Subject: Disconnect plug for our two-deck terminal

Hello,

We make rail-mounted terminals for control cabinets. Our new two-deck terminal has two current bars, one above the other. We need a disconnect plug for it. Pushed in, it links the bars. Pulled right out, it leaves a visible break, so a fitter can test a circuit without touching the wiring. It is only moved with the circuit dead.

The terminal is fixed. Each bar is 2 mm thick with a 4.4 mm H8 hole, chamfered on both sides. Above them is a guide bore, 7.8 mm across and 7 mm deep, up to 0.15 mm out of line with the holes. The bars' middles lie 6.2 and 19.0 mm below its floor, and there is 28 mm of free depth under the floor. Terminals stand 12 mm apart, so nothing may be wider than 11 mm. The cabinet cover closes 22 mm above the housing's face.

Rating: 400 V, 10 A, 6 kV impulse, pollution degree 3, in air up to 40 °C. For basic insulation, IEC 60664-1 then asks for 5.5 mm clearance and 6.3 mm creepage, and we want both from live metal to the fingers. We want at most 5 mΩ from bar to bar and 45 K of rise. Plastics must be V-0.

It must work with bare fingers: at most 25 N to push in, and 3 to 15 N to pull out. Fitters are rough, so it must survive a 60 N pull on a jammed plug and a 30 N sideways knock at the top. A plug that isn't fully home should show at a glance.

We expect 50,000 a year and want a works cost below €1.50. We have a general component shop with machining, presswork and plastics moulding. Suppliers nearby do casting, wire forming, heat treatment, plating and standard hardware.

Regards,
Terminal product manager

The designer's answer:

**Two round holes, one above the other**

The terminal settles much of the layout. The plug has to be round, and whatever touches the lower bar must first pass through the upper bar's hole of the same size. So both contacts have to squeeze into 4.4 mm and open again. They must do it within 25 N of push, and still hold with at least 3 N.

My first idea is a single brass pin, slotted from the tip so that its two prongs spring. The tip would flex well enough. The upper bar, though, is only 6.2 mm below the guide's floor, where the prongs are rooted. Half of a 4.4 mm pin with a 0.5 mm slot has a second moment of about 1.7 mm⁴. Its stiffness there is 3 × 97,000 × 1.7 / 6.2³, about 2,100 N/mm. A misfit of 0.05 mm gives 105 N on each side, and 63 N of friction at a coefficient of 0.3. That fails. A slot run 7 mm further up would soften the prongs, but then 0.05 mm of squeeze at the upper bar moves them by 0.12 mm at the lower one, so one hole's tolerance upsets the other's contact.

So I separate the jobs. A stiff pin carries current and bending, and two thin lantern springs make the contacts, one at each bar. Both springs are the same piece, which also helps the cost.

**Leaves that spring 0.12 mm**

Each spring is 5 mm long, with a band at each end and eight bowed leaves between. The crests measure 4.64 mm, so the hole presses each leaf in by 0.12 mm.

The strip has to be thin. For a straight leaf held at both ends over the 4 mm slot, the stress is 12·E·t·δ/L². With 0.06 mm beryllium copper that is 12 × 128,000 × 0.06 × 0.12 / 16 = 690 MPa. The bow stiffens the leaf, and I estimate about 1,110 MPa in practice, against a yield of about 1,200 MPa after ageing. Strip of 0.1 mm would reach 1,150 MPa before counting the bow. Phosphor bronze yields at about 700 MPa and would take a set.

I estimate 1.7 N per leaf, and about 1 N for the two beside the seam. Both springs together press with about 24 N, so friction at 0.3 holds the plug with about 7 N.

The leaves flatten in the hole, so the spring grows longer. The bow falls from 0.47 to 0.35 mm over 3.6 mm, which adds 8/(3 × 3.6) × (0.47² − 0.35²), about 0.07 mm. Soldered bands would block that. I leave the spring loose between two shoulders with 0.2 mm of end play, which also saves a soldering step.

**The pin under the springs**

The shaft is 3.5 mm free-cutting brass, C360. At 10 A its 9.6 mm² carries about 1 A/mm². The sideways knock decides the size. At the rim, 30 N acts 27.95 mm above the upper seat's top shoulder, where the plain shaft begins. That is 838 N·mm on a section modulus of 4.21 mm³, or 199 MPa, with no help from the guide. The brass yields at about 310 MPa.

Each spring sits on a 3.58 mm seat, 5.2 mm long. The shoulders are 3.9 mm across and the bands 3.7 mm, so the bars meet the shoulders before the strip's edges.

A sideways push could also crush the leaves flat. Under the crests I put a barrel-shaped ridge of 4.22 mm. In the hole the leaf's inner face lies at 4.28 mm, so after 0.03 mm of side movement the leaf rests on solid brass. That saves it from being crushed, but not from yielding: it is then pressed in by 0.15 mm, by proportion about 1,390 MPa.

**A handle that can't come off**

The shank needs an insulated handle. One choice is a threaded shank with a screwed-on handle. It needs a thread, something to lock it and a tightening operation on 50,000 plugs a year. Moulding straight onto the pin needs none of these, and the €1.50 decides it.

I mould twice, in PA6 V-0. A single shot would be solid plastic, 5 to 10 mm thick, above the pin. Two shots also give two colours: a red collar that goes down into the guide bore, and a black grip that stays outside. The collar is 8.2 mm long and the bore 7 mm deep, so under a flat-bottomed grip 1.2 mm of red would show even on a seated plug, against 2.2 mm on one that stands 1 mm out. The grip therefore has a skirt that reaches 0.9 mm down over the collar. It stops 0.3 mm short of the housing, so that the collar still lands first.

The collar is 7.4 mm across. That leaves 0.2 mm all round in the bore, more than the 0.15 mm misalignment, so the bars do the centring. Its end lands on the floor and sets the depth. A 4.5 mm knurled boss on the pin anchors it. Under a 60 N pull the boss's ledge of 6.3 mm² sees 9.5 MPa.

Above the collar rises a waisted core, 6 mm across at its foot, 2.6 mm at the waist and 4.3 mm over the rounded head. The grip is moulded round it and held by shape, even if the plastics don't bond. The 60 N pull puts 11 MPa in the core's waist. The core also closes over the pin's end, so the joint between the mouldings leads to no metal.

The grip is 10 mm wide and, with its skirt, 18.5 mm high. Neighbouring grips are only 2 mm apart, so fingertips come in from the front and back of the row, where the 5.1 mm waist lets them in by 2.45 mm. The rim gives them something to pull on, and a dish 1 mm deep takes the thumb.

**Making and assembling it**

The pin is turned from drawn bar of the boss's size, 4.5 mm, so the boss needs no reduction and nothing else on the pin is larger. It is then plated with silver over nickel.

The springs are blanked from half-hard strip, formed to an open U and slotted. They are closed on a mandrel, aged in a sizing sleeve, and plated with gold over nickel last, since curling would crack the gold. At 100,000 a year the press tools are justified.

The collar's mould parts along the pin's axis and shuts on the shaft. The gate sits on the core's head, which the grip later hides. The grip's mould needs two side splits to release the waist, and its fixed half forms the dish.

The order is pin, collar, grip, upper spring, lower spring. Each spring slides over the tip on a thin tapered sleeve, 4.4 mm outside, and snaps off its end into the seat. No bought parts are needed.

**Check against the brief**

- Width 11 mm: met, 10 mm.
- Free depth 28 mm: met, 25.2 mm.
- Cover at 22 mm: met, the top stands 18.8 mm above the housing's face.
- Visible break: met, the plug comes right out and takes the whole link with it.
- Fit in the bars and guide: met at nominal sizes. The crests stay within 0.1 mm of the bars' middles at either end of the play, and the collar has 0.2 mm of room at its nominal size. Misalignment can use 0.15 mm of that. The other 0.05 mm must cover moulding error and the nylon's swelling, so the collar's diameter has to be held closely, and its limits and runout are still to be set. A sideways push can still tilt the plug until the collar leans on the bore.
- Clearance 5.5 mm and creepage 6.3 mm: met. The skirt all but hides the collar when the plug is home, but I count as if fingers could touch it down to the housing's face. From the shaft to there, both air and surface paths go round the collar: 1.45 + 0.7 + 6.5, about 8.7 mm.
- V-0: met by the choice of PA6 V-0 for both mouldings.
- 5 mΩ and 45 K: to be tested. I estimate 2 mΩ, which loses 0.2 W at 10 A.
- Push of 25 N, pull of 3 to 15 N: to be tested. I expect a pull of 4 to 10 N. The finger hold needs a trial in a full row.
- 60 N pull: met by calculation for the mouldings, 11 MPa at most in the core's waist and at the boss, against about 55 MPa. If a spring is what jams, its thin leaves carry the pull; that is to be tested.
- 30 N knock: met for the pin at 199 MPa. In the plastic, the core's foot would see 26 MPa even without the pin's help. The knock traps a leaf on the ridge at each bar, and by my estimate those leaves yield. That part is not met until the spring is changed as below, and then tested.
- Shows when not home: to be tested. A seated plug shows 1.2 − 0.9 = 0.3 mm of red, against 1.3 mm on one that stands 1 mm out. The red lies 1.3 mm in from the grip's edge, so before release fitters must try whether they catch it at a glance.
- Cost of €1.50: not costed. The turned pin, the springs, the plating and both mouldings have to be priced before release. One spring design used twice, bar stock at boss size, and no solder or screws all serve it.

The weak spots are mine to own. The leaves work close to yield, and the roots of those next to the seam's neighbours may just reach it. By proportion, an error of 0.05 mm a side puts a leaf's force at about 1.0 or 2.4 N, and the higher force would take the leaf past yield, so crest and hole sizes matter. As a side push does the same even at nominal size, the crest must come down or the strip get thinner. The crest's tolerance and the hold then have to be worked out afresh. The plug must run dry, since grease would cut the hold to 2 or 3 N. It has no lock and no arc control, and bare shaft shows on the way in, so it depends on the rule that the circuit is dead.

design.py (build123d, millimetres) builds the pieces and their assembly, and ends with product, the parts list, where each made piece names the folder of its shop programs. Its other words: bodies: what moves as one, the first standing still; joins: how the copies of a body hold; joints: a tree, each at 0 in the pose drawn; holds_by: the pair that keeps a setting, or hand, or load; flexible: thin and springy; stops: copies that meet at the end of a range; order: each copy with the way it comes from, and how far; show: about six seconds of the product at work; stands: false if it is held, hung or bolted down; part_of: the larger machine; yearly: how many are made in a year; spec: the ratings, loads, sizes and flows of such a product; tools: tool points with their payload.

FILE: design.py
"""Disconnect plug: one pin whose two lantern springs link an upper and a lower current bar."""
from math import sqrt

from build123d import *


LENGTH = 51
CORNER_R = 0.3  # moulded corner of the dish

# The terminal is the maker's own interface, to no standard
BAR_HOLE_D = 4.4  # H8, chamfered on both sides
BAR_PITCH = 12.8
GUIDE_BORE_D = 7.8  # leads the collar in and leaves the centring to the bars
GUIDE_BORE_L = 7

# Lantern spring, as it sits on the pin
CAGE_L = 5
BAND_D = 3.7  # a little sunk between the pin's shoulders
BAND_W = 0.7
LEAVES = 8
LEAF_TRAVEL = 0.12
CREST_D = BAR_HOLE_D + 2 * LEAF_TRAVEL
SLOT_W = 0.55
SLOT_L = 4  # runs on past the bends at the roots, so that these spring too
STRIP_T = 0.06
ROOT_R = 0.5  # the crease between band and leaf is a bend
SEAM_TURN = 180 / LEAVES  # from the rear, so that a leaf faces the front
END_PLAY = 0.2  # lets the cage lengthen as its leaves flatten
LOWER_CAGE_Z = 6.1
CAGE_ZS = [LOWER_CAGE_Z, LOWER_CAGE_Z + BAR_PITCH]
BOW_L = CAGE_L - 2 * BAND_W
BOW_H = (CREST_D - BAND_D) / 2
BOW_R = BOW_L**2 / (8 * BOW_H) + BOW_H / 2

# Pin
SHAFT_D = 3.5
SHAFT_L = 25.2  # below the collar
END_CHAMFER = 0.5
PIN_L = 37.5
BOSS_D = 4.5  # knurled; anchors the pin in the collar
BOSS_Z = 27.5
BOSS_L = 3.5
SEAT_D = BAND_D - 2 * STRIP_T  # h8; the bands lie flat on it
SEAT_L = CAGE_L + END_PLAY
SEAT_ZS = [z + END_PLAY / 2 for z in CAGE_ZS]
SHOULDER_D = 3.9  # square to the seat; traps the cage and keeps the bars off its edges
SHOULDER_W = 0.15
SHOULDER_LEAD = (SHOULDER_D - SHAFT_D) / 2
SIDE_PLAY = 0.03  # in the bar's hole, until a leaf lies on the ridge
RIDGE_D = BAR_HOLE_D - 2 * (STRIP_T + SIDE_PLAY)  # h8; stops the leaves under a side load
RIDGE_L = 2.8

# Collar
COLLAR_D = 7.4
COLLAR_L = 8.2
COLLAR_EDGE = 0.5
CORE_D = 6  # shuts the pin's end in, so that no joint leads from live metal to the fingers
CORE_WAIST_D = 2.6
CORE_HEAD_D = 4.8  # locks the grip on
CORE_L = 14.8
CORE_R = 0.5

# Grip, heights from the collar's top
GRIP_Z = SHAFT_L + COLLAR_L
GRIP_L = LENGTH - GRIP_Z
GRIP_D = 10
SKIRT_GAP = 0.3  # to the housing, so that the collar lands first
SKIRT_L = COLLAR_L - GUIDE_BORE_L - SKIRT_GAP  # hides the red collar when the plug is home
BASE_H = 3.3
WAIST_D = 5.1
WAIST_H = 9.7
RIM_R = 1.1
RIM_UNDER = 40  # degrees below its widest line, where the rim runs into the waist
DISH_DEPTH = 1

UP = (Align.CENTER, Align.CENTER, Align.MIN)


def seat_section():
    """One seat with its ridge and both shoulders, about its middle."""
    end = SEAT_L / 2
    foot = end + SHOULDER_W + SHOULDER_LEAD
    with BuildSketch() as section:
        with BuildLine():
            Polyline((0, 0), (0, foot), (SHAFT_D / 2, foot), (SHOULDER_D / 2, end + SHOULDER_W),
                     (SHOULDER_D / 2, end), (SEAT_D / 2, end), (SEAT_D / 2, RIDGE_L / 2))
            mirror(about=Plane.XZ)
            ThreePointArc((SEAT_D / 2, -RIDGE_L / 2), (RIDGE_D / 2, 0), (SEAT_D / 2, RIDGE_L / 2))
        make_face()
    return section.sketch


def make_pin():
    with BuildPart() as pin:
        Cylinder(SHAFT_D / 2, PIN_L, align=UP)
        chamfer(pin.edges().filter_by(GeomType.CIRCLE), END_CHAMFER)
        with BuildSketch(Plane.XZ):
            with Locations([(0, z) for z in SEAT_ZS]):
                add(seat_section())
        revolve(axis=Axis.Z)
        with Locations((0, 0, BOSS_Z)):
            Cylinder(BOSS_D / 2, BOSS_L, align=UP)
    return pin.part


def cage_outline(depth=0):
    """Band, bow and band, filled to the axis, at a depth under the strip's outer face."""
    band, end = BAND_D / 2 - depth, CAGE_L / 2
    root = sqrt(BOW_H * (2 * (BOW_R - depth) - BOW_H))
    with BuildSketch() as outline:
        with BuildLine():
            Polyline((band, root), (band, end), (0, end), (0, -end), (band, -end), (band, -root))
            ThreePointArc((band, -root), (band + BOW_H, 0), (band, root))
        make_face()
        fillet(outline.vertices().group_by(Axis.X)[-1].sort_by(Axis.Y)[1:3], ROOT_R + depth)
    return outline.sketch


def cage_section():
    """The strip along one leaf, from edge to edge."""
    with BuildSketch() as section:
        add(cage_outline())
        add(cage_outline(STRIP_T), mode=Mode.SUBTRACT)
    return section.sketch


def make_lantern_spring():
    with BuildPart() as spring:
        with BuildSketch(Plane.YZ):
            add(cage_section())
        revolve(axis=Axis.Z)
        with BuildSketch(*[Plane.XZ.rotated((0, 0, SEAM_TURN + 360 / LEAVES * k)).offset(SHAFT_D / 2) for k in range(LEAVES)]):
            SlotOverall(SLOT_L, SLOT_W, rotation=90)
        extrude(amount=CREST_D - SHAFT_D, mode=Mode.SUBTRACT)
        # The seam is a rear slot, run out through the bands: made shut, it is held open by the seat, which the bands hug
        Box(SLOT_W, CREST_D, CAGE_L, rotation=(0, 0, SEAM_TURN), align=(Align.CENTER, Align.MIN, Align.CENTER), mode=Mode.SUBTRACT)
    return spring.part


def core_section():
    """The collar's waisted core, over which the grip is moulded."""
    with BuildSketch() as section:
        with BuildLine():
            Polyline((CORE_HEAD_D / 2, CORE_L), (0, CORE_L), (0, 0), (CORE_D / 2, 0), (CORE_D / 2, BASE_H))
            ThreePointArc((CORE_D / 2, BASE_H), (CORE_WAIST_D / 2, WAIST_H), (CORE_HEAD_D / 2, CORE_L))
        make_face()
        fillet([v for v in section.vertices() if min(v.X, v.Y) > CORE_R], CORE_R)
    return section.sketch


def make_collar():
    with BuildPart() as collar:
        Cylinder(COLLAR_D / 2, COLLAR_L, align=UP)
        chamfer(collar.edges().sort_by(Axis.Z)[0], COLLAR_EDGE)
        with BuildSketch(Plane.XZ):
            with Locations((0, COLLAR_L)):
                add(core_section())
        revolve(axis=Axis.Z)
        with Locations((0, 0, -SHAFT_L)):
            add(make_pin(), mode=Mode.SUBTRACT)
    return collar.part


def make_grip():
    rim = Vector(GRIP_D / 2 - RIM_R, GRIP_L - RIM_R)
    under_rim = rim + Vector(RIM_R, 0).rotate(Axis.Z, -RIM_UNDER)
    dish = GRIP_L - DISH_DEPTH
    with BuildPart() as grip:
        with BuildSketch(Plane.XZ) as profile:
            with BuildLine():
                Polyline(under_rim, (rim.X, dish), (0, dish), (0, 0), (COLLAR_D / 2, 0),
                         (COLLAR_D / 2, -SKIRT_L), (GRIP_D / 2, -SKIRT_L), (GRIP_D / 2, BASE_H))
                ThreePointArc((GRIP_D / 2, BASE_H), (WAIST_D / 2, WAIST_H), under_rim)
            make_face()
            with Locations(rim):
                Circle(RIM_R)
            fillet(profile.vertices().sort_by_distance((0, dish))[1], CORNER_R)
            add(core_section(), mode=Mode.SUBTRACT)
        revolve(axis=Axis.Z)
    return grip.part


if __name__ == "__main__":
    spring = make_lantern_spring()
    assembly = Compound(children=[
        Location((0, 0, 0)) * make_pin(),  # Pin-1
        *[Location((0, 0, z)) * spring for z in CAGE_ZS],  # Lantern spring
        Location((0, 0, SHAFT_L)) * make_collar(),  # Collar-1
        Location((0, 0, GRIP_Z)) * make_grip(),  # Grip-1
    ])

CAGES = {"lower cage": "Lantern spring-1", "upper cage": "Lantern spring-2"}

product = {
    "name": "Disconnect plug with two lantern springs",
    "yearly": 50000,
    "part_of": "two-deck disconnect terminal",
    "stands": False,
    "pieces": {
        "Pin": {"folder": "pin", "material": "brass C360", "finish": "silver"},
        # The springs are C17200 strip, formed half-hard and aged to a yield of about 1,200 MPa
        "Lantern spring": {"folder": "lantern_spring", "material": "beryllium copper", "finish": "gold", "flexible": True},
        "Collar": {"folder": "collar", "material": "PA6 V0", "finish": "#ee4b40 plastic"},
        "Grip": {"folder": "grip", "material": "PA6 V0", "finish": "black plastic"},
    },
    "bodies": {"plug": ["Pin-1", "Collar-1", "Grip-1"], **{body: [copy] for body, copy in CAGES.items()}},
    "joins": [["Collar-1", "Pin-1", "overmould"], ["Grip-1", "Collar-1", "overmould"]],
    "joints": [{"name": body, "type": "turn-slide", "on": "plug", "moves": body, "at": [0, 0, z], "axis": [0, 0, 1],
                "range": [0, END_PLAY], "holds_by": "load"} for body, z in zip(CAGES, CAGE_ZS)],
    "stops": [{"joint": f"{body}.slide", "at": at, "between": [copy, "Pin-1"]} for body, copy in CAGES.items() for at in (0, END_PLAY)],
    "order": [
        {"put": ["Pin-1"]},
        {"put": ["Collar-1"], "from": [0, 0, 1], "travel": 15},  # moulded over the pin
        {"put": ["Grip-1"], "from": [0, 0, 1], "travel": 18},  # moulded over the collar's core
        # Each finished cage slides up a thin tapered sleeve over the tip, and springs off its end into the seat.
        {"put": ["Lantern spring-2"], "from": [0, 0, -1], "travel": CAGE_ZS[1] + CAGE_L},
        {"put": ["Lantern spring-1"], "from": [0, 0, -1], "travel": CAGE_ZS[0] + CAGE_L},
    ],
    "show": [
        {"move": {"lower cage.slide": END_PLAY}, "seconds": 1},
        {"move": {"upper cage.slide": END_PLAY}, "seconds": 1},
        {"move": {"lower cage.turn": 70, "upper cage.turn": 70}, "seconds": 1.5},
        {"move": {"lower cage.turn": 0, "upper cage.turn": 0}, "seconds": 1.5},
        {"move": {"lower cage.slide": 0, "upper cage.slide": 0}, "seconds": 1},
    ],
    "spec": {"size": [GRIP_D, GRIP_D, LENGTH], "grams": 4.6, "volts": 400, "amps": 10, "hz": 50, "ka": 0.18, "bil_kv": 6, "watts_lost": 0.2,
             "mates": [*[[copy, f"current bar hole {BAR_HOLE_D}"] for copy in CAGES.values()], ["Collar-1", f"terminal guide bore {GUIDE_BORE_D}"]],
             "loads": [{"on": "Grip-1", "newtons": 60, "way": [0, 0, 1], "at": [0, 0, LENGTH - DISH_DEPTH]},
                       {"on": "Grip-1", "newtons": 25, "way": [0, 0, -1], "at": [0, 0, LENGTH - DISH_DEPTH]}],
             "swap": {"pull": [0, 0, 1], "grip": "Grip-1", "live": False, "tools": False}},
}
